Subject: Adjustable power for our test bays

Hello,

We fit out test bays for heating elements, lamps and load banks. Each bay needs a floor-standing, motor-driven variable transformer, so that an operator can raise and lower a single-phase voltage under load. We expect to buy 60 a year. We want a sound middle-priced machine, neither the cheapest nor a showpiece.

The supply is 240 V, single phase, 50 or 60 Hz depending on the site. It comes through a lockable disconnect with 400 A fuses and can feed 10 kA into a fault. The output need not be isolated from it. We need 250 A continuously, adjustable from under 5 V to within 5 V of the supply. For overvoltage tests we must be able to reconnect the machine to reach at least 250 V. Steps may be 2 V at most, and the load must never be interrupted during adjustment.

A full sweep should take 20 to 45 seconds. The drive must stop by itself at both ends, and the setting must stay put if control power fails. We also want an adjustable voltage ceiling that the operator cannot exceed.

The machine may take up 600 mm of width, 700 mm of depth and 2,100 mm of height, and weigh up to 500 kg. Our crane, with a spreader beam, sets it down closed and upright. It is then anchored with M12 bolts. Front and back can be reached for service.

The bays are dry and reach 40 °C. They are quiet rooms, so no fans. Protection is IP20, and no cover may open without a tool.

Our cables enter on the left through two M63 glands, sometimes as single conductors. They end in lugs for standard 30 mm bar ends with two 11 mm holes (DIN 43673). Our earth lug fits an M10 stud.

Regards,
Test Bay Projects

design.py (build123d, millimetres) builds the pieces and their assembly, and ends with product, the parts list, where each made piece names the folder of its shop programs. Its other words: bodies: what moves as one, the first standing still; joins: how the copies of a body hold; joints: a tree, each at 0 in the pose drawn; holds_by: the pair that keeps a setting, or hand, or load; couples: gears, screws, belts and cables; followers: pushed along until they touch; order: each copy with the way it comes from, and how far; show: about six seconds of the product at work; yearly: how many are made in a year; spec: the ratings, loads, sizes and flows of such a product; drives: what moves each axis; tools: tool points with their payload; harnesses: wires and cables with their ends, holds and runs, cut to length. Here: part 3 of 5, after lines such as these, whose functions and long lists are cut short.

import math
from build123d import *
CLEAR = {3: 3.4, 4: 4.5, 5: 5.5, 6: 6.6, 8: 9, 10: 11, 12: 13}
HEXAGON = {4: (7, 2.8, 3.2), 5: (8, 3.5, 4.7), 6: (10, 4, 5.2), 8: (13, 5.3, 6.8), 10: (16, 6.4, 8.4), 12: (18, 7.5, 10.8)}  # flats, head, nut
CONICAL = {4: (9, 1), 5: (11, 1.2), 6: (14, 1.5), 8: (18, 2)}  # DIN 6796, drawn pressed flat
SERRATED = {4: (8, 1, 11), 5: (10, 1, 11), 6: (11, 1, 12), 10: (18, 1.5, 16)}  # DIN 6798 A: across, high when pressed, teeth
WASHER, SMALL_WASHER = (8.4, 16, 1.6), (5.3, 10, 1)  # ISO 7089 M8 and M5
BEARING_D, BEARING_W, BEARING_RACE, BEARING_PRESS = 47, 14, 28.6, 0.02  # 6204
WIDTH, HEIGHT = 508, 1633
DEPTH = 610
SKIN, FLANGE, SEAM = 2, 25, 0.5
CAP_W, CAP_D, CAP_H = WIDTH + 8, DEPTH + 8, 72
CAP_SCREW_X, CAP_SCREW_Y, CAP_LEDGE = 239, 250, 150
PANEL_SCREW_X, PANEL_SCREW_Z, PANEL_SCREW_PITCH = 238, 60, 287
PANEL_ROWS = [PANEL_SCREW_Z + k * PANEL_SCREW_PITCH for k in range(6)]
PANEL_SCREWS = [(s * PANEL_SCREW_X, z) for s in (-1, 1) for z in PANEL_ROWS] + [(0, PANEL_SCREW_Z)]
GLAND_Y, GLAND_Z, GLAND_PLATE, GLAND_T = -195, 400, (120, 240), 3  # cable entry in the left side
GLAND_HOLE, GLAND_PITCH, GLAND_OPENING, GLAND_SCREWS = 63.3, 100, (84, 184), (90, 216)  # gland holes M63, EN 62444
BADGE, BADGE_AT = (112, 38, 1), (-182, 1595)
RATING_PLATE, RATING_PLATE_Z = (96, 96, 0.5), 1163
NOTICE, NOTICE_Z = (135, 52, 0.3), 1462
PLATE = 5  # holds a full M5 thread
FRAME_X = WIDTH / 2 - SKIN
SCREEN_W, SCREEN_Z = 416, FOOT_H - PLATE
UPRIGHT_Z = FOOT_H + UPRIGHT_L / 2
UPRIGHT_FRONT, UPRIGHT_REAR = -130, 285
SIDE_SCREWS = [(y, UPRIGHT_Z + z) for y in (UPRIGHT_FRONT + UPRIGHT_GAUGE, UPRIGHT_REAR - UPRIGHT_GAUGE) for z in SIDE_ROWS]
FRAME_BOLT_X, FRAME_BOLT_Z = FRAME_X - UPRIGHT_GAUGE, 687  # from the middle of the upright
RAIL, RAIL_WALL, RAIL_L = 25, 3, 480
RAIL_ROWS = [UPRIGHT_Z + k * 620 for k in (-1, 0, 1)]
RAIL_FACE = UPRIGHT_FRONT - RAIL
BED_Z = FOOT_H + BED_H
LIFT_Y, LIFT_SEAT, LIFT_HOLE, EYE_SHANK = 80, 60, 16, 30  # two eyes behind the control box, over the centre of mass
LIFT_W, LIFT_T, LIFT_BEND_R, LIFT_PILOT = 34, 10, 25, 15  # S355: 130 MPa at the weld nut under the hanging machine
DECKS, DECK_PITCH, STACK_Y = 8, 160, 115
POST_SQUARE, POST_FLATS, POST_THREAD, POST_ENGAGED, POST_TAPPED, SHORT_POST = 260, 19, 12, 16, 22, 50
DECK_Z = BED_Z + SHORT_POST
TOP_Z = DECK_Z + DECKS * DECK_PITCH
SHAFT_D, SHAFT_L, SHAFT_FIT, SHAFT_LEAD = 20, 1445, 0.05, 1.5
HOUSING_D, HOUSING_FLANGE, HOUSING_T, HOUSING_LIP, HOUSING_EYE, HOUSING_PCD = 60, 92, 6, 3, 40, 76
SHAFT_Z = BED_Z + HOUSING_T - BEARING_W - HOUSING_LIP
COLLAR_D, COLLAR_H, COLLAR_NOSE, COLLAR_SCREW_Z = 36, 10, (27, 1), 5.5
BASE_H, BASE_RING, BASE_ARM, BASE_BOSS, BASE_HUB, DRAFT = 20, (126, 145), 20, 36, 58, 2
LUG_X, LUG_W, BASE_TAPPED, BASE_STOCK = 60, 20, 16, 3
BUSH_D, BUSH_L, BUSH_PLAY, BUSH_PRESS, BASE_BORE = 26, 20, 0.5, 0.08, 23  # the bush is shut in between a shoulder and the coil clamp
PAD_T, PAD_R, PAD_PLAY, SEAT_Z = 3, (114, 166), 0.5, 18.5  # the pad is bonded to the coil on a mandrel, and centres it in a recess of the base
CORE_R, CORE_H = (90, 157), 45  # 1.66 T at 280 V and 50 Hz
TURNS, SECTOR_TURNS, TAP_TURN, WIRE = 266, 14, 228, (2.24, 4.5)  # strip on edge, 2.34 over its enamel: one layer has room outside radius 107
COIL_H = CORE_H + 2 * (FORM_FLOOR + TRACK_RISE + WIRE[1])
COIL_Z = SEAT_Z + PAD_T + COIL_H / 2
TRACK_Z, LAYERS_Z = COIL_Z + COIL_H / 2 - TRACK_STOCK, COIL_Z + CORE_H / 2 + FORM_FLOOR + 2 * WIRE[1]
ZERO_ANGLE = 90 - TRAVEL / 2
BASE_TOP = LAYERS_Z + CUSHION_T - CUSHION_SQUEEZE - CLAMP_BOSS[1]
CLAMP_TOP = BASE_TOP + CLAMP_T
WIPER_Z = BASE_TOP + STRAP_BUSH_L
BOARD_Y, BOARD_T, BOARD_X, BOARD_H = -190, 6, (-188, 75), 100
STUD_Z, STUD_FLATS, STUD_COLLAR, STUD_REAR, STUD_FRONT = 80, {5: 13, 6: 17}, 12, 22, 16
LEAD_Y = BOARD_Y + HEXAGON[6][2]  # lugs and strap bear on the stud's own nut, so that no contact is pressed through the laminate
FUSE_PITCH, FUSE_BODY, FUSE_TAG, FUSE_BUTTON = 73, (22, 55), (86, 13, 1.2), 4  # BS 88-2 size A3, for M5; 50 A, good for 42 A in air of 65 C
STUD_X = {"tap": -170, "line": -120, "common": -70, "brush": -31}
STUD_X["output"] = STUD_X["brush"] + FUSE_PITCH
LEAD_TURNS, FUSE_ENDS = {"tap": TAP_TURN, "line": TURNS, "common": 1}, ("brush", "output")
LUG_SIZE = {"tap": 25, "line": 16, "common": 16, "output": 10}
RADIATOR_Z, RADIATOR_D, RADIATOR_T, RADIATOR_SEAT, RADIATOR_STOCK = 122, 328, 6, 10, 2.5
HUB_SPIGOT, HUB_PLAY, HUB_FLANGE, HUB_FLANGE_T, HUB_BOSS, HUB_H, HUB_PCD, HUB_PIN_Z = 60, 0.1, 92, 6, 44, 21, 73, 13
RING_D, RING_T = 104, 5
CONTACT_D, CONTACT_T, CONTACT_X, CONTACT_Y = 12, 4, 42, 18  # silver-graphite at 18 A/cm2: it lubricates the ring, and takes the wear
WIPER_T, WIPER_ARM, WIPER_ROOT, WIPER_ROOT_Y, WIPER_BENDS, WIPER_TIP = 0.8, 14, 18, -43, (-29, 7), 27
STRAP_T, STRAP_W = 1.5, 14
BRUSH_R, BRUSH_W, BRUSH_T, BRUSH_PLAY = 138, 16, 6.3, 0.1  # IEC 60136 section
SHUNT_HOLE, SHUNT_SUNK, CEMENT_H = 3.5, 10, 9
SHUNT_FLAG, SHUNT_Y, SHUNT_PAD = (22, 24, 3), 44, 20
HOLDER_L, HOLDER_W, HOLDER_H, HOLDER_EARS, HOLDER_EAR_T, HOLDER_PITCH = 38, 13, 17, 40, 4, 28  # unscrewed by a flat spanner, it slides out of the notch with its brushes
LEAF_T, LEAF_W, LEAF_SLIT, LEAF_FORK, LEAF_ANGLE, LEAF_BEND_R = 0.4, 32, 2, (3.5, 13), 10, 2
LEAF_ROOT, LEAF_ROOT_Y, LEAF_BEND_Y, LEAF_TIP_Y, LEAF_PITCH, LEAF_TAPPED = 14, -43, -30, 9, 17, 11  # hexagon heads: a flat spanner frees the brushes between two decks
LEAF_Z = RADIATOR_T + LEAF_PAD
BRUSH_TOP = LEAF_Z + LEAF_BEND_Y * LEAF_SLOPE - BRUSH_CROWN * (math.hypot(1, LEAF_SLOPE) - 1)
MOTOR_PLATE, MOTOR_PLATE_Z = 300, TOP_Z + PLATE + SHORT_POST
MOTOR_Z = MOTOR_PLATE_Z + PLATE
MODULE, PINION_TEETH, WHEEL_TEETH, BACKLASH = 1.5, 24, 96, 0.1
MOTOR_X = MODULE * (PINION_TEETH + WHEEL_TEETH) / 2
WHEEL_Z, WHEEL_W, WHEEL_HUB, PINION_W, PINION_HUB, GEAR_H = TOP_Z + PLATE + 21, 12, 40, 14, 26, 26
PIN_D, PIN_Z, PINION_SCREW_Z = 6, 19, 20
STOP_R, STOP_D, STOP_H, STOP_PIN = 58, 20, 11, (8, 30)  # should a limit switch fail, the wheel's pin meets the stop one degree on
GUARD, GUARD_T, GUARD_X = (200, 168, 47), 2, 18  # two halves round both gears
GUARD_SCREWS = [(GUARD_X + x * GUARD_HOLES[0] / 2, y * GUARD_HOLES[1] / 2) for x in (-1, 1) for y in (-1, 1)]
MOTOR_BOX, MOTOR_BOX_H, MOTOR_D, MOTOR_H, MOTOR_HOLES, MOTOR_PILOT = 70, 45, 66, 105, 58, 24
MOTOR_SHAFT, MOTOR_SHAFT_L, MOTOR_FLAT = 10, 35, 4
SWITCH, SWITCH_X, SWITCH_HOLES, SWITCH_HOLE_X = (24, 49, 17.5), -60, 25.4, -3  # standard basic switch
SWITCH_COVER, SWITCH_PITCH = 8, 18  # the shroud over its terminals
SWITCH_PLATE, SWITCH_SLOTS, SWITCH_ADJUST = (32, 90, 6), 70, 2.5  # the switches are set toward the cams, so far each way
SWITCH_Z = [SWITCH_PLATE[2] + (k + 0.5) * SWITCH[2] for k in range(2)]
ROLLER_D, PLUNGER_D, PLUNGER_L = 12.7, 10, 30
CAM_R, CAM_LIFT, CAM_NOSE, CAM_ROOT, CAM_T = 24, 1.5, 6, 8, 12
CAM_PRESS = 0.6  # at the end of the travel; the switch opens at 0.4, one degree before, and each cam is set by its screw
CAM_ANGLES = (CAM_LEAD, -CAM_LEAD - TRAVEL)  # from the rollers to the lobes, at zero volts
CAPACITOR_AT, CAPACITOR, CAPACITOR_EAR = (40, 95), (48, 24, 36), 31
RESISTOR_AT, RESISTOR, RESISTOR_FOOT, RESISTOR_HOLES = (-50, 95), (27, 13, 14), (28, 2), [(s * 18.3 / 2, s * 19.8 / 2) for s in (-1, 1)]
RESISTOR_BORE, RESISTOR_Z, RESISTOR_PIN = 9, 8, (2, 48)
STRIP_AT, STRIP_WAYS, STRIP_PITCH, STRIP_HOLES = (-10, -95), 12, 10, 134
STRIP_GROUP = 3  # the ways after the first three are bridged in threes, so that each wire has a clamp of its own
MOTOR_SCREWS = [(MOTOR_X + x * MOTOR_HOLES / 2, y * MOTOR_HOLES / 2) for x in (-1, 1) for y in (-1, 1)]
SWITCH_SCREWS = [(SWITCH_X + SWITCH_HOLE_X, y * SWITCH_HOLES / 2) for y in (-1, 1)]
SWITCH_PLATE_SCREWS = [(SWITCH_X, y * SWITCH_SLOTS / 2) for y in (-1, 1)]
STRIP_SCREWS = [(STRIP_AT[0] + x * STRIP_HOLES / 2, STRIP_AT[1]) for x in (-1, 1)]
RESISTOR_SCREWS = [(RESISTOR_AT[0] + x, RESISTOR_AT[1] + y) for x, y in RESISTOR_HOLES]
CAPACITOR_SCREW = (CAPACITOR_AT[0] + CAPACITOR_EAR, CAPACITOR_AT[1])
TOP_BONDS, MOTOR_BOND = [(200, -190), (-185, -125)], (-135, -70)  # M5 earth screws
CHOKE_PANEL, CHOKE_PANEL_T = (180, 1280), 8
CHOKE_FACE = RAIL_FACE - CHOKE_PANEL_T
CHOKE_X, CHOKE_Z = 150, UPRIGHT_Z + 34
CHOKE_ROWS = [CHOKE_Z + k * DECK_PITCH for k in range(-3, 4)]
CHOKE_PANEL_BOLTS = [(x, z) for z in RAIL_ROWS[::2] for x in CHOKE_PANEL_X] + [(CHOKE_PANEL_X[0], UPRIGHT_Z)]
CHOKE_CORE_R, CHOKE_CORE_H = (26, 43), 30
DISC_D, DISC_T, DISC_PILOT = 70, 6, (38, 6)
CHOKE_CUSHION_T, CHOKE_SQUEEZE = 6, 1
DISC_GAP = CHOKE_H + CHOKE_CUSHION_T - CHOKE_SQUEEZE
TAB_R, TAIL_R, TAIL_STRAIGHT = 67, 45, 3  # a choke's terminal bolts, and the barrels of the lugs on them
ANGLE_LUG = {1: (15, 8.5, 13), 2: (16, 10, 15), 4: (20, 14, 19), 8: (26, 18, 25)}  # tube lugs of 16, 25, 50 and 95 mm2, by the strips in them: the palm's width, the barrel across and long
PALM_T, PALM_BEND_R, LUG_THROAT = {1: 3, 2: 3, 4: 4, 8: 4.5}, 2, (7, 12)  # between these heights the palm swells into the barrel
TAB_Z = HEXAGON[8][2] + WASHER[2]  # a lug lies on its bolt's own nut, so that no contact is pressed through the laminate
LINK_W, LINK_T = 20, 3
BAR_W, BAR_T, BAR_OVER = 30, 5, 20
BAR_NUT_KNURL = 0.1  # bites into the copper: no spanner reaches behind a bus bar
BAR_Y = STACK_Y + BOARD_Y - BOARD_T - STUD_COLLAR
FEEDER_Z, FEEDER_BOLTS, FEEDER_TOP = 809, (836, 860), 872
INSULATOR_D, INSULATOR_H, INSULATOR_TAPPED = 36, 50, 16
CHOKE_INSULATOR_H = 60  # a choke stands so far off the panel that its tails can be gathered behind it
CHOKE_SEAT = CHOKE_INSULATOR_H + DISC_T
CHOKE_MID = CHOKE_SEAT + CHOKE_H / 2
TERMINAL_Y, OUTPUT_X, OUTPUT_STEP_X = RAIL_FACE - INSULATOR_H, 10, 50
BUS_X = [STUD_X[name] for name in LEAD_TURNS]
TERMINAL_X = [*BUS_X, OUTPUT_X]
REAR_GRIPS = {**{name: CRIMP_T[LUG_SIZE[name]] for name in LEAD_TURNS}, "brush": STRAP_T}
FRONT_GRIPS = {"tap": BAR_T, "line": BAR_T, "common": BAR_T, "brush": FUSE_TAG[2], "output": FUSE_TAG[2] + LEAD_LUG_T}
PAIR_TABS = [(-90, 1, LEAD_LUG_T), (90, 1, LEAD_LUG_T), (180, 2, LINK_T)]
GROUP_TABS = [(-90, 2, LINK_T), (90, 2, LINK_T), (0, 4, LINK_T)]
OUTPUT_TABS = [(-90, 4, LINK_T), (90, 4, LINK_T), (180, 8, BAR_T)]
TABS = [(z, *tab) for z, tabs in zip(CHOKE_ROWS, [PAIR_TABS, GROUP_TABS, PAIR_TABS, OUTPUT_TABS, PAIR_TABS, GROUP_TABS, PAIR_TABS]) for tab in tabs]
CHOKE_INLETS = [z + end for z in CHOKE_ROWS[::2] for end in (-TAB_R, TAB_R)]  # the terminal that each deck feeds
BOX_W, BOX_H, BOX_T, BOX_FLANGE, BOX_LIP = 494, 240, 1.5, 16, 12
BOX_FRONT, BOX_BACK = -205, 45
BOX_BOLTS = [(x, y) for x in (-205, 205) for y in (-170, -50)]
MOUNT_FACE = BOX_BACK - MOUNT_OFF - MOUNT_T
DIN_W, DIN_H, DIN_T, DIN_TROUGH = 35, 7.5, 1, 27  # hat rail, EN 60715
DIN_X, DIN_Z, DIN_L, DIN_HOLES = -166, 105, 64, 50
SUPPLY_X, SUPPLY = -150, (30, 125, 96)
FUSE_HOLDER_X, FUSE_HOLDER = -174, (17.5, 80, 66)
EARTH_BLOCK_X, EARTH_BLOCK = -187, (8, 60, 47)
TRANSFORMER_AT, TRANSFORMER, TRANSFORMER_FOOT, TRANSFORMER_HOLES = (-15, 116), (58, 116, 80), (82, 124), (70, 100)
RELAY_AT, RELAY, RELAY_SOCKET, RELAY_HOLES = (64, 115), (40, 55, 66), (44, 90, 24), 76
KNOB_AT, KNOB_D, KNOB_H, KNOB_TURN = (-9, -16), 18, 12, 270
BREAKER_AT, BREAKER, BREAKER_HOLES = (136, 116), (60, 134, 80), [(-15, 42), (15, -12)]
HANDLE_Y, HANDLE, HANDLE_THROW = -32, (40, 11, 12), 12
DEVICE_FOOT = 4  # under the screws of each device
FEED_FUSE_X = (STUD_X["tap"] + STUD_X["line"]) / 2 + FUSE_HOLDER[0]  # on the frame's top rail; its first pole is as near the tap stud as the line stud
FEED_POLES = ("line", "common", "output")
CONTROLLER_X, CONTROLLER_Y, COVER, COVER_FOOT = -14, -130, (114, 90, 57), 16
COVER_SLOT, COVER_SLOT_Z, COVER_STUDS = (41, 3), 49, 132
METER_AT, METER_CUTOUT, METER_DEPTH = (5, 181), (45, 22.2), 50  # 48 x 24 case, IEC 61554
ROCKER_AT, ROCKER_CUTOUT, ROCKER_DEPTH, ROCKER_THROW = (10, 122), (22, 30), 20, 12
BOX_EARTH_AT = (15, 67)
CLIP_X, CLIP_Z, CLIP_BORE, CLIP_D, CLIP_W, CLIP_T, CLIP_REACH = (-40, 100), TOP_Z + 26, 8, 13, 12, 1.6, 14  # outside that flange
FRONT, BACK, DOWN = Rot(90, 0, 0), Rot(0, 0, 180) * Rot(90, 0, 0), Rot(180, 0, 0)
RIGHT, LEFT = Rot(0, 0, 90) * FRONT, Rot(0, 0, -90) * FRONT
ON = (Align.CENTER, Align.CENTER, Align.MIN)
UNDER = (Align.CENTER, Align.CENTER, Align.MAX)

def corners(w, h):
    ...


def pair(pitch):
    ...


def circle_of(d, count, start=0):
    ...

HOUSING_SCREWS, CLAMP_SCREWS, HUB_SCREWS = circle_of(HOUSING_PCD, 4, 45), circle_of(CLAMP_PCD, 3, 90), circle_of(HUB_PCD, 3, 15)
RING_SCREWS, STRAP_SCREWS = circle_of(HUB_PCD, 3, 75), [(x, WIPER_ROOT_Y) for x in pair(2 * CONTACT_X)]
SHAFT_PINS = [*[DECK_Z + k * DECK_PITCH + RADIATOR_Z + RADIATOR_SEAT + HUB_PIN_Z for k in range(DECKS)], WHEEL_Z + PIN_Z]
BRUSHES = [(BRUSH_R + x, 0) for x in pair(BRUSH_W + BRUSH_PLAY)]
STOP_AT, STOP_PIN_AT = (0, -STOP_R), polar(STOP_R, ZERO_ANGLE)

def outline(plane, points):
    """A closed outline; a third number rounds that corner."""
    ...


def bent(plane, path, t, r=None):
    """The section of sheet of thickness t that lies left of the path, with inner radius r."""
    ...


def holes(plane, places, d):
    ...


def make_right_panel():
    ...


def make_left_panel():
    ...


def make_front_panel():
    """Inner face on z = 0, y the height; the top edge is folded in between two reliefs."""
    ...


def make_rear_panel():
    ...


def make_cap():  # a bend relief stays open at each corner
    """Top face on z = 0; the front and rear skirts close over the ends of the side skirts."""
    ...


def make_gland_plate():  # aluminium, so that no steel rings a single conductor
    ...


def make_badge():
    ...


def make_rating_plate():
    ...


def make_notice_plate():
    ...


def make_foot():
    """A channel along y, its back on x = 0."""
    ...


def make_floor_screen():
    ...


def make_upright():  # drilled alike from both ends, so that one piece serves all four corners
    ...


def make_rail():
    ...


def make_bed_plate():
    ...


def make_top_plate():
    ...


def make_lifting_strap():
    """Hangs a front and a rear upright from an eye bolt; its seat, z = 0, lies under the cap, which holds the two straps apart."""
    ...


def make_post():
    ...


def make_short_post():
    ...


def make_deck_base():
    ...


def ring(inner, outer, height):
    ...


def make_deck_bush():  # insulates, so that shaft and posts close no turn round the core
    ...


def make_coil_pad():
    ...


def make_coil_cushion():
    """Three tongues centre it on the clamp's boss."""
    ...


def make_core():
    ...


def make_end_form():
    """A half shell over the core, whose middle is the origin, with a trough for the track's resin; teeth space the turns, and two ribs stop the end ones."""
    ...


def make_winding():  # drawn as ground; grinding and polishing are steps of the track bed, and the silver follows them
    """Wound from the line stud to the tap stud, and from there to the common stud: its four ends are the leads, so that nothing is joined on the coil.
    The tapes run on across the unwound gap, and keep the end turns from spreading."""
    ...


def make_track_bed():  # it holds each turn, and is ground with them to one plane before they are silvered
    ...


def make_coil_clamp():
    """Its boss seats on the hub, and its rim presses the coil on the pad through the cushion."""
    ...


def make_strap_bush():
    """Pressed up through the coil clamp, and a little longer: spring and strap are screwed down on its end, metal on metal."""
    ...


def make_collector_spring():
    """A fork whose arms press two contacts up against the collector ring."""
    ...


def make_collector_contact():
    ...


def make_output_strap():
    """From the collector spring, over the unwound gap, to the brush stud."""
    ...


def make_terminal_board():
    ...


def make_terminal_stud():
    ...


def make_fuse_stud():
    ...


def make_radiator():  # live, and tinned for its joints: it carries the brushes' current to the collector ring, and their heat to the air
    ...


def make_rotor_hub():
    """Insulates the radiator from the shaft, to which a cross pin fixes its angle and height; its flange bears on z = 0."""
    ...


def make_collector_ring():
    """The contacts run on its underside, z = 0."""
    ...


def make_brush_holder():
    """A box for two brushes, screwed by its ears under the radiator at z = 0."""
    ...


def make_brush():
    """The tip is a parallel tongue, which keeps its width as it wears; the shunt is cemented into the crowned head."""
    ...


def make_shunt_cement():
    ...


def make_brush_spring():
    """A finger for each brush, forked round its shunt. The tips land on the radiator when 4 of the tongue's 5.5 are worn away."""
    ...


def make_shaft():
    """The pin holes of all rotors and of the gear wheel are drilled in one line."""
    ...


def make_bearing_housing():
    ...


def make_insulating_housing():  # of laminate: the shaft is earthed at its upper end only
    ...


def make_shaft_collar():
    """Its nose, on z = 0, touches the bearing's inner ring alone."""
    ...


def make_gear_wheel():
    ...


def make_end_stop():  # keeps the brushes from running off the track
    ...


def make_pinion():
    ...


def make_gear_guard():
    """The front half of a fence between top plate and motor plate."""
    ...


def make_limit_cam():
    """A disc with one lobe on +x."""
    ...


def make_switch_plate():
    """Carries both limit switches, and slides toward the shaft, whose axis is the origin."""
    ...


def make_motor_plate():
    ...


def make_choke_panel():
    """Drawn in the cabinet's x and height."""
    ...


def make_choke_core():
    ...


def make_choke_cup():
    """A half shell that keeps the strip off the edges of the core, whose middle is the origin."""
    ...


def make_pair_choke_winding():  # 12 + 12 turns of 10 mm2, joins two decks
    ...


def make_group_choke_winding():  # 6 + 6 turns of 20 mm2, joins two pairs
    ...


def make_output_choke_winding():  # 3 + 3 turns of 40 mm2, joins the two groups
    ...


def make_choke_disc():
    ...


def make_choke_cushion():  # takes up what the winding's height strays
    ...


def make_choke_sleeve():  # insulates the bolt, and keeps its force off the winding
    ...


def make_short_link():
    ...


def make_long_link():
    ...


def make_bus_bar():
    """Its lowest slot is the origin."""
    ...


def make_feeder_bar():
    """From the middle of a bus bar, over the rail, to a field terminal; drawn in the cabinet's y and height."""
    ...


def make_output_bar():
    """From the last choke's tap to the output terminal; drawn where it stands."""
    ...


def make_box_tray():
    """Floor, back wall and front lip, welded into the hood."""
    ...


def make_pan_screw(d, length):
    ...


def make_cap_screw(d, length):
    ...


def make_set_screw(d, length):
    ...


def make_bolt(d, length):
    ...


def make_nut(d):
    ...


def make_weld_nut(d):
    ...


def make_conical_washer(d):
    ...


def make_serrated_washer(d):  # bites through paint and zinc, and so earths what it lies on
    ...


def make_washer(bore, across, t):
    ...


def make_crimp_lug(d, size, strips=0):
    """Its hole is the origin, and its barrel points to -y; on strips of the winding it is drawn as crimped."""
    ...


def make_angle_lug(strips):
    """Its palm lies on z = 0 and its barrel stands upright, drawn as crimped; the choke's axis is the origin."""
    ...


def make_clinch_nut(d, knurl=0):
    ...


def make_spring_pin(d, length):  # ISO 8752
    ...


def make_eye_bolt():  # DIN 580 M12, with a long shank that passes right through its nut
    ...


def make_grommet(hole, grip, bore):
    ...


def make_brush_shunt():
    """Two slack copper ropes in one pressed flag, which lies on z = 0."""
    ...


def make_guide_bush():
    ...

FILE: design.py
def make_deck_fuse():
    """The button in its front springs out when it has blown."""
    with BuildPart() as fuse:
        with BuildSketch():
            RectangleRounded(*FUSE_TAG[:2], 2)
            with GridLocations(FUSE_PITCH, 0, 2, 1):
                Circle(CLEAR[5] / 2, mode=Mode.SUBTRACT)
        extrude(amount=FUSE_TAG[2])
        extrude(holes(Plane.YZ, [(0, FUSE_BODY[0] / 2 - 1)], FUSE_BODY[0]), FUSE_BODY[1] / 2, both=True)
        Cylinder(FUSE_BUTTON / 2, FUSE_BODY[0], align=ON)
    return fuse.part


def make_insulator(h):
    r = INSULATOR_D / 2
    with BuildPart() as insulator:
        revolve(outline(Plane.XZ, [(4, 0), (r - 3, 0), (r - 4, h / 3), (r, h / 3), (r, 2 * h / 3), (r - 4, 2 * h / 3), (r - 3, h), (4, h),
                                   (4, h - INSULATOR_TAPPED), (0, h - INSULATOR_TAPPED), (0, INSULATOR_TAPPED), (4, INSULATOR_TAPPED)]), Axis.Z)
    return insulator.part


def make_gear_motor_case():
    with BuildPart() as case:
        with BuildSketch():
            RectangleRounded(MOTOR_BOX, MOTOR_BOX, 5)
            with Locations(*corners(MOTOR_HOLES, MOTOR_HOLES)):
                Circle(CLEAR[5] / 2, mode=Mode.SUBTRACT)
        extrude(amount=MOTOR_BOX_H)
        Cylinder(MOTOR_D / 2, MOTOR_H, align=ON)
        fillet(case.edges().sort_by(Axis.Z)[-1], 4)
        Cylinder((MOTOR_PILOT - SHAFT_FIT) / 2, 3, align=UNDER)
        Cylinder(MOTOR_SHAFT / 2 + 0.03, 40, mode=Mode.SUBTRACT)
    return case.part


def make_gear_motor_shaft():
    with BuildPart() as shaft:
        with Locations((0, 0, -MOTOR_SHAFT_L)):
            Cylinder(MOTOR_SHAFT / 2 - 0.01, MOTOR_SHAFT_L + 20, align=ON)
            with Locations((MOTOR_FLAT + 1, 0)):
                Box(2, MOTOR_SHAFT, GEAR_H + 2, align=ON, mode=Mode.SUBTRACT)
    return shaft.part


def make_limit_switch():
    with BuildPart() as switch:
        with BuildSketch():
            RectangleRounded(*SWITCH[:2], 2)
            with Locations(*[(SWITCH_HOLE_X, y) for y in pair(SWITCH_HOLES)]):
                Circle(4.2 / 2, mode=Mode.SUBTRACT)
        extrude(amount=SWITCH[2] / 2, both=True)
        extrude(holes(Plane.YZ, [(0, 0)], PLUNGER_D + 4), SWITCH[0] / 2 + 7)
        extrude(holes(Plane.YZ, [(0, 0)], PLUNGER_D + 0.1), SWITCH[0], mode=Mode.SUBTRACT)
        with Locations((-(SWITCH[0] + SWITCH_COVER) / 2, 0)):
            Box(SWITCH_COVER, SWITCH[1] - 4, SWITCH[2] - 2)
    return switch.part


def make_limit_plunger():
    """The roller touches the cam at the origin."""
    with BuildPart() as plunger:
        extrude(holes(Plane.YZ.offset(-PLUNGER_L), [(0, 0)], PLUNGER_D), PLUNGER_L - 4)
        with Locations((-ROLLER_D / 2, 0)):
            Cylinder(ROLLER_D / 2, 4.8)
    return plunger.part


def make_motor_capacitor():
    with BuildPart() as capacitor:
        Box(*CAPACITOR, align=ON)
        fillet(capacitor.edges().filter_by(Axis.Z), 2)
        with BuildSketch(), Locations((CAPACITOR_EAR, 0)):
            RectangleRounded(18, 12, 2)
            Circle(CLEAR[4] / 2, mode=Mode.SUBTRACT)
        extrude(amount=3)
    return capacitor.part


def make_resistor_case():
    length, width, _ = RESISTOR
    with BuildPart() as case:
        Box(length, *RESISTOR_FOOT, align=ON)
        Box(*RESISTOR, align=ON)
        with BuildSketch(Plane.YZ), Locations((0, RESISTOR_Z)):
            Circle(RESISTOR_BORE / 2)
            with GridLocations(width, 2.5, 2, 4):
                Rectangle(2, 1)
        extrude(amount=length, both=True, mode=Mode.SUBTRACT)
        with Locations(*RESISTOR_HOLES):
            Hole(CLEAR[3] / 2)
    return case.part


def make_motor_resistor():
    """The moulded element, which insulates its pins from the case."""
    with BuildPart() as resistor:
        for d, length in ((RESISTOR_BORE, RESISTOR[0]), RESISTOR_PIN):
            extrude(holes(Plane.YZ, [(0, RESISTOR_Z)], d), length / 2, both=True)
    return resistor.part


def make_terminal_strip():
    with BuildPart() as strip:
        Box(STRIP_HOLES + 12, 22, 3, align=ON)
        Box(STRIP_WAYS * STRIP_PITCH, 22, 18, align=ON)
        with Locations((0, 0, 18)), GridLocations(STRIP_PITCH, 11, STRIP_WAYS, 2):
            Hole(2.5, 4)
        with Locations((STRIP_GROUP * STRIP_PITCH / 2, -11, 8)), GridLocations(STRIP_GROUP * STRIP_PITCH, 0, STRIP_WAYS // STRIP_GROUP - 1, 1):
            Box(STRIP_GROUP * STRIP_PITCH - 4, 8, 4)
        with GridLocations(STRIP_HOLES, 0, 2, 1):
            Hole(CLEAR[4] / 2)
    return strip.part


def make_din_rail():
    y = DIN_TROUGH / 2
    with BuildPart() as rail:
        extrude(bent(Plane.YZ, [(-DIN_W / 2, DIN_H - DIN_T), (-y, DIN_H - DIN_T), (-y, 0), (y, 0), (y, DIN_H - DIN_T), (DIN_W / 2, DIN_H - DIN_T)], DIN_T, 0.8), DIN_L / 2, both=True)
        with GridLocations(DIN_HOLES, 0, 2, 1):
            Hole(CLEAR[4] / 2)
    return rail.part


def rail_device(size, nose, shoulder):
    """A case whose foot hooks behind the lips of the hat rail; terminals lie in its shoulders."""
    w, h, d = size
    lip = DIN_H - DIN_T
    half = [(DIN_W / 2, DIN_H), (DIN_W / 2, lip), (DIN_W / 2 - 1, lip), (DIN_W / 2, 3), (h / 2, 3), (h / 2, shoulder, 1), (nose / 2, shoulder), (nose / 2, d, 1)]
    with BuildPart() as case:
        extrude(outline(Plane.YZ, half + [(-p[0], *p[1:]) for p in half[::-1]]), w / 2, both=True)
        with Locations((0, 0, shoulder)), GridLocations(8, (h + nose) / 2, max(int(w / 10), 1), 2):
            Hole(2.25, 4)
    return case.part


def make_power_supply():
    """A lamp and a trimmer in its face, air slots in its sides."""
    w, _, d = SUPPLY
    with BuildPart() as supply:
        add(rail_device(SUPPLY, 97, d - 8))
        with Locations((0, -32, d)):
            Hole(3.5, 2)
        with Locations((0, -20, d)):
            Hole(1.5, 1)
        with BuildSketch(*[Plane.YZ.offset(x) for x in pair(w)]), Locations((0, d / 2)), GridLocations(90, 6, 2, 9):
            Rectangle(20, 2.5)
        extrude(amount=1, both=True, mode=Mode.SUBTRACT)
    return supply.part


def make_fuse_holder():
    """A fuse 10 x 38 lies in a drawer that tips out by its lip."""
    w, _, d = FUSE_HOLDER
    with BuildPart() as holder:
        add(rail_device(FUSE_HOLDER, 45, 50))
        with BuildSketch(Plane.XY.offset(d)):
            Rectangle(w - 3, 41)
            Rectangle(w - 4, 40, mode=Mode.SUBTRACT)
        extrude(amount=-2, mode=Mode.SUBTRACT)
        with Locations((0, 17, d)):
            Box(w - 4, 4, 4, align=ON)
    return holder.part


def make_feed_fuse_holder():
    with BuildPart() as holder:
        pole = make_fuse_holder()
        with GridLocations(FUSE_HOLDER[0], 0, len(FEED_POLES), 1):
            add(pole)
    return holder.part


def make_earth_block():
    return rail_device(EARTH_BLOCK, 24, 40)


def make_control_transformer():
    with BuildPart() as transformer:
        Box(*TRANSFORMER, align=ON)
        fillet(transformer.edges().filter_by_position(Axis.Z, 1, TRANSFORMER[2]), 4)
        with BuildSketch():
            RectangleRounded(*TRANSFORMER_FOOT, 6)
            with Locations(*corners(*TRANSFORMER_HOLES)):
                Circle(CLEAR[4] / 2, mode=Mode.SUBTRACT)
        extrude(amount=DEVICE_FOOT)
        with Locations((0, 0, TRANSFORMER[2])):
            Box(TRANSFORMER[0] - 16, TRANSFORMER[1] - 16, 1, align=UNDER, mode=Mode.SUBTRACT)
    return transformer.part


def octal_base():
    """Eight pins 2.36 on 17.45 round a post of 8, IEC 60067."""
    with BuildPart() as pins:
        Cylinder(4, 15, align=UNDER)
        with Locations(*circle_of(17.45, 8, 22.5)):
            Cylinder(1.18, 10, align=UNDER)
    return pins.part


def make_relay_socket():
    with BuildPart() as socket:
        Box(*RELAY_SOCKET, align=ON)
        fillet(socket.edges().filter_by(Axis.Z), 3)
        with Locations((0, 0, RELAY_SOCKET[2])):
            add(octal_base(), mode=Mode.SUBTRACT)
            with GridLocations(0, RELAY_HOLES, 1, 2):
                CounterBoreHole(CLEAR[4] / 2, 4.5, RELAY_SOCKET[2] - DEVICE_FOOT)
                with GridLocations(26, 0, 2, 1), GridLocations(8, 0, 2, 1):
                    Hole(3, 4)
    return socket.part


def make_voltage_relay():
    with BuildPart() as relay:
        Box(*RELAY, align=ON)
        fillet(relay.edges().filter_by(Axis.Z), 2)
        add(octal_base())
        with Locations((*KNOB_AT, RELAY[2])):
            Hole(3.03, 10)
            with PolarLocations(KNOB_D / 2 + 0.9, 11, 90 - KNOB_TURN / 2, KNOB_TURN, endpoint=True):
                Box(1.2, 0.5, 0.3, align=UNDER, mode=Mode.SUBTRACT)
    return relay.part


def make_relay_knob():
    with BuildPart() as knob:
        Cylinder(3, 20)
        with Locations((0, 0, 0.5)):
            Cone(KNOB_D / 2, KNOB_D / 2 - 1.5, KNOB_H, align=ON)
            with PolarLocations(KNOB_D / 2 + 0.5, 10):
                Cylinder(1.5, KNOB_H, align=ON, mode=Mode.SUBTRACT)
        with Locations((0, 0, KNOB_H + 0.5)):
            Box(1, KNOB_D / 2, 0.6, align=(Align.CENTER, Align.MIN, Align.MAX), mode=Mode.SUBTRACT)
    return knob.part


def make_breaker():
    w, h, d = BREAKER
    half = [(h / 2, 0), (h / 2, d - 18, 2), (h / 2 - 12, d - 18), (h / 2 - 12, d, 3)]
    with BuildPart() as breaker:
        extrude(outline(Plane.YZ, half + [(-p[0], *p[1:]) for p in half[::-1]]), w / 2, both=True)
        with Locations((0, 0, d - 18)), GridLocations(w / 3, h - 12, 3, 2):
            Hole(4, 8)
        with Locations(*[(x, y, d) for x, y in BREAKER_HOLES]):
            CounterBoreHole(CLEAR[4] / 2, 4.5, d - DEVICE_FOOT)
        with Locations((0, HANDLE_Y - HANDLE_THROW / 2, d)):
            Box(12.2, 8 + HANDLE_THROW, 8, align=UNDER, mode=Mode.SUBTRACT)
        with Locations((0, 0, d)), GridLocations(w / 3, 0, 2, 1):  # the seams between its poles
            Box(0.6, h, 0.6, align=UNDER, mode=Mode.SUBTRACT)
    return breaker.part


def make_breaker_handle():
    with BuildPart() as handle:
        Box(*HANDLE, align=ON)
        fillet(handle.edges().group_by(Axis.Z)[-1], 3)
        Box(12, 8, 8, align=UNDER)
    return handle.part


def panel_case(cutout, depth):
    """A case that snaps into a wall: bezel above z = 0, two barbs behind the sheet."""
    w, h = cutout[0] - 0.2, cutout[1] - 0.2
    with BuildPart() as case:
        Box(w + 3.2, h + 2, 2, align=ON)
        Box(w, h, depth, align=UNDER)
        extrude(outline(Plane.XZ, [(-w / 2 - 0.6, -BOX_T), (w / 2 + 0.6, -BOX_T), (w / 2, -8), (-w / 2, -8)]), 4, both=True)
    return case.part


def make_voltmeter():
    with BuildPart() as meter:
        add(panel_case(METER_CUTOUT, METER_DEPTH))
        with Locations((0, 0, 2)):
            Box(38, 15, 0.6, align=UNDER, mode=Mode.SUBTRACT)
    return meter.part


def make_rocker_switch():
    with BuildPart() as switch:
        add(panel_case(ROCKER_CUTOUT, ROCKER_DEPTH))
        Box(17.2, 26, 14, mode=Mode.SUBTRACT)
        extrude(holes(Plane.YZ, [(0, 0)], 2.1), 10, both=True, mode=Mode.SUBTRACT)
    return switch.part


def make_rocker():
    with BuildPart() as rocker:
        extrude(outline(Plane.YZ, [(-11.5, -3), (11.5, -3), (11.5, 6, 1), (0, 4, 20), (-11.5, 6, 1)]), 8.5, both=True)
        extrude(holes(Plane.YZ, [(0, 0)], 2), 9.9, both=True)
    return rocker.part


# ================================================================ assembly
if __name__ == "__main__":
    stack = Pos(0, STACK_Y, 0)
    posts = corners(POST_SQUARE, POST_SQUARE)
    decks = [stack * Pos(0, 0, DECK_Z + k * DECK_PITCH) for k in range(DECKS)]
    boards = [deck * Pos(0, BOARD_Y, 0) * FRONT for deck in decks]
    rotors = [deck * Pos(0, 0, RADIATOR_Z) * Rot(0, 0, ZERO_ANGLE) for deck in decks]
    bus_studs, fuse_studs = ([board * Pos(STUD_X[name], STUD_Z, 0) for board in boards for name in names] for names in (LEAD_TURNS, FUSE_ENDS))
    stud_rears = [board * Pos(STUD_X[name], STUD_Z, BOARD_Y - LEAD_Y - grip) * DOWN for board in boards for name, grip in REAR_GRIPS.items()]
    bus_seats, fuse_seats = ([board * Pos(STUD_X[name], STUD_Z, BOARD_T + STUD_COLLAR + FRONT_GRIPS[name]) for board in boards for name in names] for names in (LEAD_TURNS, FUSE_ENDS))
    lower_seat, upper_seat = stack * Pos(0, 0, BED_Z + HOUSING_T) * DOWN, stack * Pos(0, 0, TOP_Z + PLATE)
    seats = [lower_seat, upper_seat]
    drive = stack * Pos(0, 0, MOTOR_Z)
    pinion_at = stack * Pos(MOTOR_X, 0, WHEEL_Z - (PINION_W - WHEEL_W) / 2) * Rot(0, 0, 180 / PINION_TEETH)
    limits = [drive * Pos(0, 0, z) for z in SWITCH_Z]
    cams = [at * Rot(0, 0, 180 + angle) for at, angle in zip(limits, CAM_ANGLES)]
    panel = Pos(0, CHOKE_FACE, 0) * FRONT
    chokes = [panel * Pos(CHOKE_X, z) for z in CHOKE_ROWS]
    coils, discs = ([at * Pos(0, 0, z) for at in chokes] for z in (CHOKE_MID, CHOKE_SEAT + DISC_GAP))
    tabs = [panel * Pos(CHOKE_X, z) * Rot(0, 0, angle) for z, angle, *_ in TABS]
    tab_seats = [at * Pos(TAB_R, 0, TAB_Z + PALM_T[strips] + grip) for at, (*_, strips, grip) in zip(tabs, TABS)]
    tab_lugs = {strips: [at * Pos(0, 0, TAB_Z) for at, tab in zip(tabs, TABS) if tab[2] == strips] for strips in ANGLE_LUG}
    tab_studs = [at * Pos(TAB_R, 0) for at in tabs]
    tab_backs = [at * Pos(TAB_R, 0, -CHOKE_PANEL_T) * DOWN for at in tabs]
    choke_backs = [at * Pos(0, 0, -CHOKE_PANEL_T) * DOWN for at in chokes]
    short_z, long_z = (TAB_Z + PALM_T[strips] + LINK_T / 2 for strips in (2, 4))
    feeder_seats = [Pos(x, BAR_Y - 2 * BAR_T, z) * FRONT for x in BUS_X for z in FEEDER_BOLTS]
    terminal_seats = [Pos(x, TERMINAL_Y - BAR_T, UPRIGHT_Z) * FRONT for x in TERMINAL_X]
    frame_seats = [Pos(x, y, UPRIGHT_Z + FRAME_BOLT_Z) * way for y, way in ((UPRIGHT_FRONT, FRONT), (UPRIGHT_REAR, BACK)) for x in pair(2 * FRAME_BOLT_X)]
    earth = Pos(-FRAME_BOLT_X, UPRIGHT_FRONT, UPRIGHT_Z - FRAME_BOLT_Z) * FRONT
    earth_seats = [earth, earth * Pos(0, 0, SERRATED[10][1] + HEXAGON[10][2])]
    front, rear = Pos(0, -DEPTH / 2, 0) * FRONT, Pos(0, DEPTH / 2, 0) * BACK
    gland = Pos(-WIDTH / 2, GLAND_Y, GLAND_Z) * LEFT
    box = Pos(0, 0, HEIGHT)
    window = box * Pos(0, BOX_FRONT, 0) * FRONT
    mount = box * Pos(0, MOUNT_FACE, 0) * FRONT
    wall = box * Pos(BOX_W / 2, 0, 0) * RIGHT
    controller = box * Pos(CONTROLLER_X, CONTROLLER_Y, 0)
    cover_studs = [controller * Pos(x, 0) for x in pair(COVER_STUDS)]
    relay_at = mount * Pos(*RELAY_AT, RELAY_SOCKET[2])
    knob_at = relay_at * Pos(*KNOB_AT, RELAY[2])
    handle_at = mount * Pos(*BREAKER_AT) * Pos(0, HANDLE_Y, BREAKER[2])
    rocker_at = wall * Pos(*ROCKER_AT)
    box_earth = wall * Pos(*BOX_EARTH_AT, -BOX_T) * DOWN
    bonds = [*[upper_seat * Pos(*at) for at in TOP_BONDS], drive * Pos(*MOTOR_BOND)]
    eyes = [box * Pos(x, LIFT_Y) for x in pair(2 * FRAME_BOLT_X)]
    feed_fuses = Pos(FEED_FUSE_X, RAIL_FACE, RAIL_ROWS[-1]) * FRONT
    clips = [Pos(x, UPRIGHT_FRONT + PLATE, CLIP_Z) * FRONT for x in CLIP_X]

    def copies(piece, places):
        return [place * piece for place in places]

    def over(places, height):
        return [place * Pos(0, 0, height) for place in places]

    def spread(place, points, z=0, turn=Rot()):
        return [place * Pos(x, y, z) * turn for x, y in points]

    def each(places, points, z=0, turn=Rot()):
        return [at for place in places for at in spread(place, points, z, turn)]

    strap_seats = each(decks, STRAP_SCREWS, WIPER_Z + WIPER_T + STRAP_T)
    ring_seats = each(rotors, RING_SCREWS, RADIATOR_SEAT)
    shunt_seats = each(rotors, [(BRUSH_R, SHUNT_Y)], LEAF_Z + SHUNT_FLAG[2])
    hub_seats = each(rotors, HUB_SCREWS, RADIATOR_SEAT + HUB_FLANGE_T)
    leaf_seats = each(rotors, [(BRUSH_R + x, LEAF_ROOT_Y) for x in pair(LEAF_PITCH)], LEAF_Z + LEAF_T)
    side_nuts = [at for s in (-1, 1) for at in (
        *[Pos(s * PANEL_SCREW_X, y, z) * way for y, way in zip(pair(DEPTH - 2 * SKIN), (BACK, FRONT)) for z in PANEL_ROWS],
        *[Pos(s * CAP_SCREW_X, y, HEIGHT - 2 * SKIN) * DOWN for y in pair(2 * CAP_SCREW_Y)])]

    side_seats = [Pos(x, y, z) * way for x, way in zip(pair(WIDTH), (LEFT, RIGHT)) for y, z in SIDE_SCREWS]
    gland_seats = spread(gland, corners(*GLAND_SCREWS), GLAND_T)
    panel_seats = each([front, rear], PANEL_SCREWS, SKIN)
    cap_seats = spread(box, corners(2 * CAP_SCREW_X, 2 * CAP_SCREW_Y))
    uprights = [Pos(x, y, UPRIGHT_Z) * turn for x, y, turn in (
        (-FRAME_X, UPRIGHT_FRONT, Rot()), (FRAME_X, UPRIGHT_FRONT, Rot(0, 180, 0)), (-FRAME_X, UPRIGHT_REAR, DOWN), (FRAME_X, UPRIGHT_REAR, Rot(0, 0, 180)))]

    assembly = Compound(children=[
        *copies(make_foot(), [Rot(0, 0, a) * Pos(FRAME_X, 0, 0) for a in (180, 0)]),  # Foot
        Pos(0, 0, SCREEN_Z) * make_floor_screen(),  # Floor screen-1
        stack * Pos(0, 0, BED_Z) * make_bed_plate(),  # Bed plate-1
        *copies(make_weld_nut(POST_THREAD), spread(stack, posts, BED_Z - PLATE, DOWN) + [at * DOWN for at in over(eyes, -SKIN - LIFT_T)]),  # Weld nut
        *copies(make_upright(), uprights),  # Upright
        *copies(make_rail(), [Pos(0, UPRIGHT_FRONT - RAIL / 2, z) for z in RAIL_ROWS]),  # Rail
        *copies(make_clinch_nut(6), each([front, rear], [(0, PANEL_SCREW_Z)], -SKIN, DOWN)),  # Screen nut
        earth * Pos(0, 0, -PLATE) * DOWN * make_bolt(10, 45),  # Earth stud-1
        *copies(make_serrated_washer(10), earth_seats),  # Earth washer
        *copies(make_nut(10), over(earth_seats, SERRATED[10][1])),  # Earth nut
        stack * Pos(0, 0, TOP_Z) * make_top_plate(),  # Top plate-1
        *copies(make_serrated_washer(10), frame_seats),  # Frame washer
        *copies(make_bolt(10, 35), over(frame_seats, SERRATED[10][1])),  # Frame bolt
        *copies(make_nut(10), [at * DOWN for at in over(frame_seats, -2 * PLATE - LIFT_T)]),  # Frame nut
        *copies(make_lifting_strap(), over(eyes, -SKIN)),  # Lifting strap
        *copies(make_eye_bolt(), eyes),  # Eye bolt
        *copies(make_short_post(), spread(stack, posts, BED_Z) + spread(stack, posts, TOP_Z + PLATE)),  # Short post
        *copies(make_post(), each(decks, posts, BASE_H)),  # Post

        *copies(make_deck_base(), decks),  # Deck base
        *copies(make_deck_bush(), over(decks, BASE_TOP - BUSH_L)),  # Deck bush
        *copies(make_coil_pad(), over(decks, SEAT_Z)),  # Coil pad
        *copies(make_core(), over(decks, COIL_Z - CORE_H / 2)),  # Core
        *copies(make_end_form(), [at * Rot(0, a, 0) for at in over(decks, COIL_Z) for a in (0, 180)]),  # End form
        *copies(make_winding(), over(decks, COIL_Z)),  # Winding
        *copies(make_track_bed(), over(decks, COIL_Z + COIL_H / 2 - WIRE[1])),  # Track bed
        *copies(make_coil_cushion(), over(decks, LAYERS_Z)),  # Coil cushion
        *copies(make_coil_clamp(), over(decks, BASE_TOP)),  # Coil clamp
        *copies(make_strap_bush(), each(decks, STRAP_SCREWS, BASE_TOP)),  # Strap bush
        *copies(make_pan_screw(6, 30), each(decks, CLAMP_SCREWS, CLAMP_TOP)),  # Clamp screw
        *copies(make_collector_spring(), over(decks, WIPER_Z)),  # Collector spring
        *copies(make_collector_contact(), each(decks, [(x, CONTACT_Y) for x in pair(2 * CONTACT_X)], RADIATOR_Z - RING_T - CONTACT_T)),  # Collector contact
        *copies(make_output_strap(), over(decks, WIPER_Z + WIPER_T)),  # Output strap
        *copies(make_conical_washer(5), strap_seats),  # Strap washer
        *copies(make_pan_screw(5, 16), over(strap_seats, CONICAL[5][1])),  # Strap screw
        *copies(make_terminal_board(), boards),  # Terminal board
        *copies(make_pan_screw(6, 20), each(boards, [(x, BASE_H / 2) for x in pair(2 * LUG_X)], BOARD_T)),  # Board screw
        *copies(make_terminal_stud(), over(bus_studs, BOARD_T)),  # Terminal stud
        *copies(make_fuse_stud(), over(fuse_studs, BOARD_T)),  # Fuse stud
        *copies(make_nut(6), [at * DOWN for at in bus_studs + fuse_studs]),  # Stud nut
        *copies(make_crimp_lug(6, LUG_SIZE["line"], 1), each(boards, [(STUD_X[name], STUD_Z) for name in ("line", "common")], BOARD_Y - LEAD_Y, Rot(0, 180, 0))),  # Winding lug
        *copies(make_crimp_lug(6, LUG_SIZE["tap"], 2), each(boards, [(STUD_X["tap"], STUD_Z)], BOARD_Y - LEAD_Y, Rot(0, 180, 0))),  # Tap lug
        *copies(make_crimp_lug(5, LUG_SIZE["output"]), each(boards, [(STUD_X["output"], STUD_Z)], BOARD_T + STUD_COLLAR + FUSE_TAG[2])),  # Output lug
        *copies(make_conical_washer(6), stud_rears),  # Lead washer
        *copies(make_nut(6), over(stud_rears, CONICAL[6][1])),  # Lead nut
        *copies(make_conical_washer(6), bus_seats),  # Terminal washer
        *copies(make_nut(6), over(bus_seats, CONICAL[6][1])),  # Terminal nut
        *copies(make_deck_fuse(), each(boards, [(STUD_X["brush"] + FUSE_PITCH / 2, STUD_Z)], BOARD_T + STUD_COLLAR)),  # Deck fuse
        *copies(make_conical_washer(5), fuse_seats),  # Fuse washer
        *copies(make_nut(5), over(fuse_seats, CONICAL[5][1])),  # Fuse nut

        *copies(make_radiator(), rotors),  # Radiator
        *copies(make_rotor_hub(), over(rotors, RADIATOR_SEAT)),  # Rotor hub
        *copies(make_collector_ring(), over(rotors, -RING_T)),  # Collector ring
        *copies(make_conical_washer(5), hub_seats),  # Hub washer
        *copies(make_cap_screw(5, 16), over(hub_seats, CONICAL[5][1])),  # Hub screw
        *copies(make_conical_washer(5), ring_seats),  # Ring washer
        *copies(make_cap_screw(5, 16), over(ring_seats, CONICAL[5][1])),  # Ring screw
        *copies(make_brush_holder(), each(rotors, [(BRUSH_R, 0)])),  # Brush holder
        *copies(make_bolt(4, 10), each(rotors, [(BRUSH_R, y) for y in pair(HOLDER_PITCH)], -HOLDER_EAR_T, DOWN)),  # Holder screw
        *copies(make_brush(), each(rotors, BRUSHES, TRACK_Z - RADIATOR_Z)),  # Brush
        *copies(make_brush_shunt(), each(rotors, [(BRUSH_R, 0)], LEAF_Z)),  # Brush shunt
        *copies(make_shunt_cement(), each(rotors, BRUSHES, BRUSH_TOP - SHUNT_SUNK)),  # Shunt cement
        *copies(make_conical_washer(5), shunt_seats),  # Shunt washer
        *copies(make_bolt(5, 12), over(shunt_seats, CONICAL[5][1])),  # Shunt screw
        *copies(make_brush_spring(), each(rotors, [(BRUSH_R, 0)], LEAF_Z)),  # Brush spring
        *copies(make_conical_washer(4), leaf_seats),  # Leaf washer
        *copies(make_bolt(4, 10), over(leaf_seats, CONICAL[4][1])),  # Leaf screw

        stack * Pos(0, 0, SHAFT_Z) * make_shaft(),  # Shaft-1
        lower_seat * make_insulating_housing(),  # Insulating housing-1
        upper_seat * make_bearing_housing(),  # Bearing housing-1
        *copies(ring(BEARING_RACE / 2 + 0.05, BEARING_D / 2, BEARING_W), seats),  # Bearing outer ring
        *copies(ring(SHAFT_D / 2, BEARING_RACE / 2, BEARING_W), seats),  # Bearing inner ring
        *copies(make_cap_screw(5, 12), each([stack * Pos(0, 0, BED_Z), upper_seat], HOUSING_SCREWS, HOUSING_T)),  # Housing screw
        *copies(make_shaft_collar(), [at * DOWN for at in seats]),  # Shaft collar
        *copies(make_set_screw(5, 8), [at * DOWN * Pos(SHAFT_D / 2 + 8, 0, COLLAR_SCREW_Z) * RIGHT for at in seats]),  # Collar set screw
        stack * Pos(0, 0, WHEEL_Z) * make_gear_wheel(),  # Gear wheel-1
        *copies(make_spring_pin(PIN_D, WHEEL_HUB), [stack * Pos(0, WHEEL_HUB / 2, z) * FRONT for z in SHAFT_PINS]),  # Shaft pin
        stack * Pos(*STOP_PIN_AT, WHEEL_Z + WHEEL_W) * DOWN * make_spring_pin(*STOP_PIN),  # Stop pin-1
        upper_seat * Pos(*STOP_AT) * make_end_stop(),  # End stop-1
        upper_seat * Pos(*STOP_AT, STOP_H) * make_cap_screw(5, 16),  # Stop screw-1
        pinion_at * make_pinion(),  # Pinion-1
        pinion_at * Pos(MOTOR_FLAT + 8, 0, PINION_SCREW_Z) * RIGHT * make_set_screw(5, 8),  # Pinion set screw-1
        *copies(make_gear_guard(), [upper_seat * Pos(GUARD_X, 0, 0) * Rot(0, 0, a) for a in (0, 180)]),  # Gear guard
        *copies(make_bolt(5, 10), spread(upper_seat, GUARD_SCREWS, GUARD_T)),  # Guard bolt
        stack * Pos(0, 0, MOTOR_PLATE_Z) * make_motor_plate(),  # Motor plate-1
        drive * make_guide_bush(),  # Guide bush-1
        *copies(make_bolt(POST_THREAD, 20), spread(drive, posts)),  # Post bolt
        drive * Pos(MOTOR_X, 0, 0) * make_gear_motor_case(),  # Gear motor case-1
        drive * Pos(MOTOR_X, 0, 0) * Rot(0, 0, 180 / PINION_TEETH) * make_gear_motor_shaft(),  # Gear motor shaft-1
        *copies(make_cap_screw(5, 50), spread(drive, MOTOR_SCREWS, MOTOR_BOX_H)),  # Motor screw
        *copies(make_limit_cam(), cams),  # Limit cam
        *copies(make_set_screw(6, 12), [at * Pos(-SHAFT_D / 2 - 12, 0, 0) * LEFT for at in cams]),  # Cam set screw
        *copies(make_limit_switch(), each(limits, [(SWITCH_X, 0)])),  # Limit switch
        *copies(make_limit_plunger(), [at * Pos(-CAM_R - lift, 0, 0) for at, lift in zip(limits, (CAM_PRESS, 0))]),  # Limit plunger
        *copies(make_cap_screw(4, 40), spread(drive, SWITCH_SCREWS, SWITCH_PLATE[2] + 2 * SWITCH[2])),  # Switch screw
        drive * make_switch_plate(),  # Switch plate-1
        *copies(make_washer(*SMALL_WASHER), spread(drive, SWITCH_PLATE_SCREWS, SWITCH_PLATE[2])),  # Slot washer
        *copies(make_cap_screw(5, 12), spread(drive, SWITCH_PLATE_SCREWS, SWITCH_PLATE[2] + SMALL_WASHER[2])),  # Slot screw
        drive * Pos(*CAPACITOR_AT) * make_motor_capacitor(),  # Motor capacitor-1
        drive * Pos(*RESISTOR_AT) * make_resistor_case(),  # Resistor case-1
        drive * Pos(*RESISTOR_AT) * make_motor_resistor(),  # Motor resistor-1
        drive * Pos(*STRIP_AT) * make_terminal_strip(),  # Terminal strip-1
        *copies(make_pan_screw(4, 8), spread(drive, STRIP_SCREWS + [CAPACITOR_SCREW], 3)),  # Strip screw
        *copies(make_pan_screw(3, 6), spread(drive, RESISTOR_SCREWS, RESISTOR_FOOT[1])),  # Resistor screw

        Pos(0, RAIL_FACE, 0) * FRONT * make_choke_panel(),  # Choke panel-1
        *copies(make_washer(*WASHER), spread(panel, CHOKE_PANEL_BOLTS)),  # Rail washer
        *copies(make_bolt(8, 45), spread(panel, CHOKE_PANEL_BOLTS, WASHER[2])),  # Rail bolt
        *copies(make_weld_nut(8), spread(panel, CHOKE_PANEL_BOLTS, -CHOKE_PANEL_T - RAIL, DOWN)),  # Rail nut
        *copies(make_choke_core(), over(coils, -CHOKE_CORE_H / 2)),  # Choke core
        *copies(make_choke_cup(), [at * turn for at in coils for turn in (Rot(), DOWN)]),  # Choke cup
        *copies(make_pair_choke_winding(), [at * Rot(0, 0, PAIR_TABS[-1][0]) for at in coils[::2]]),  # Pair choke winding
        *copies(make_group_choke_winding(), [at * Rot(0, 0, GROUP_TABS[-1][0]) for at in coils[1::4]]),  # Group choke winding
        coils[3] * Rot(0, 0, OUTPUT_TABS[-1][0]) * make_output_choke_winding(),  # Output choke winding-1
        *copies(make_insulator(CHOKE_INSULATOR_H), chokes),  # Choke insulator
        *copies(make_choke_disc(), [at * DOWN for at in over(chokes, CHOKE_SEAT)] + discs),  # Choke disc
        *copies(make_choke_cushion(), over(discs, -CHOKE_CUSHION_T + CHOKE_SQUEEZE)),  # Choke cushion
        *copies(make_choke_sleeve(), over(chokes, CHOKE_SEAT + DISC_PILOT[1])),  # Choke sleeve
        *copies(make_washer(*WASHER), over(discs, DISC_T)),  # Disc washer
        *copies(make_bolt(8, 70), over(discs, DISC_T + WASHER[2])),  # Choke bolt
        *copies(make_washer(*WASHER), choke_backs + tab_backs),  # Panel washer
        *copies(make_bolt(8, 20), over(choke_backs, WASHER[2])),  # Choke foot bolt
        *copies(make_nut(8), tab_studs),  # Seat nut
        *copies(make_washer(*WASHER), over(tab_studs, HEXAGON[8][2])),  # Seat washer
        *copies(make_angle_lug(1), tab_lugs[1]),  # Inlet tail lug
        *copies(make_angle_lug(2), tab_lugs[2]),  # Pair tail lug
        *copies(make_angle_lug(4), tab_lugs[4]),  # Group tail lug
        *copies(make_angle_lug(8), tab_lugs[8]),  # Output tail lug
        *copies(make_bolt(8, 40), over(tab_backs, WASHER[2])),  # Tab bolt
        *copies(make_crimp_lug(8, LUG_SIZE["output"]), spread(panel, [(CHOKE_X, z) for z in CHOKE_INLETS], TAB_Z + PALM_T[1], Rot(0, 0, -90))),  # Choke lug
        *copies(make_conical_washer(8), tab_seats),  # Tab washer
        *copies(make_nut(8), over(tab_seats, CONICAL[8][1])),  # Tab nut
        *copies(make_short_link(), [at * Pos(-TAB_R, 0, short_z) * Rot(180 * k, 0, 0) for k, at in enumerate(chokes[::2])]),  # Short link
        *copies(make_long_link(), [at * Pos(TAB_R, 0, long_z) * Rot(180 * k, 180, 0) for k, at in enumerate(chokes[1::4])]),  # Long link
        *copies(make_bus_bar(), [Pos(x, BAR_Y, DECK_Z + STUD_Z) * FRONT for x in BUS_X]),  # Bus bar
        *copies(make_feeder_bar(), [Pos(x, 0, 0) for x in BUS_X]),  # Feeder bar
        Pos(0, 0, 0) * make_output_bar(),  # Output bar-1
        *copies(make_insulator(INSULATOR_H), [Pos(x, RAIL_FACE, UPRIGHT_Z) * FRONT for x in TERMINAL_X]),  # Insulator
        *copies(make_bolt(8, 35), [Pos(x, UPRIGHT_FRONT, UPRIGHT_Z) * BACK for x in TERMINAL_X]),  # Insulator bolt
        *copies(make_conical_washer(8), feeder_seats + terminal_seats),  # Bar washer
        *copies(make_bolt(8, 20), over(feeder_seats + terminal_seats, CONICAL[8][1])),  # Bar bolt
        *copies(make_clinch_nut(8, BAR_NUT_KNURL), [at * DOWN for at in over(feeder_seats, -2 * BAR_T)]),  # Bar nut

        Pos(-WIDTH / 2, 0, 0) * RIGHT * make_left_panel(),  # Left panel-1
        Pos(WIDTH / 2, 0, 0) * LEFT * make_right_panel(),  # Right panel-1
        *copies(make_clinch_nut(6), side_nuts),  # Side nut
        *copies(make_serrated_washer(5), side_seats),  # Side washer
        *copies(make_pan_screw(5, 10), over(side_seats, SERRATED[5][1])),  # Side screw
        gland * make_gland_plate(),  # Gland plate-1
        *copies(make_clinch_nut(6), spread(gland, corners(*GLAND_SCREWS), -SKIN, DOWN)),  # Gland plate nut
        *copies(make_serrated_washer(6), gland_seats),  # Gland plate washer
        *copies(make_pan_screw(6, 12), over(gland_seats, SERRATED[6][1])),  # Gland plate screw
        *copies(make_grommet(GLAND_HOLE, GLAND_T, 0), spread(gland, [(0, z) for z in pair(GLAND_PITCH)], GLAND_T)),  # Blanking plug
        front * make_front_panel(),  # Front panel-1
        rear * make_rear_panel(),  # Rear panel-1
        *copies(make_serrated_washer(6), panel_seats),  # Panel lock washer
        *copies(make_pan_screw(6, 12), over(panel_seats, SERRATED[6][1])),  # Panel screw
        box * make_cap(),  # Cap-1
        *copies(make_serrated_washer(6), cap_seats),  # Cap washer
        *copies(make_pan_screw(6, 12), over(cap_seats, SERRATED[6][1])),  # Cap screw
        *copies(make_clinch_nut(6), spread(box, BOX_BOLTS, -SKIN, DOWN)),  # Box nut
        Pos(BADGE_AT[0], -CAP_D / 2, BADGE_AT[1]) * FRONT * make_badge(),  # Badge-1
        front * Pos(0, RATING_PLATE_Z, SKIN) * make_rating_plate(),  # Rating plate-1
        front * Pos(0, NOTICE_Z, SKIN) * make_notice_plate(),  # Notice plate-1

        box * make_box_tray(),  # Box tray-1
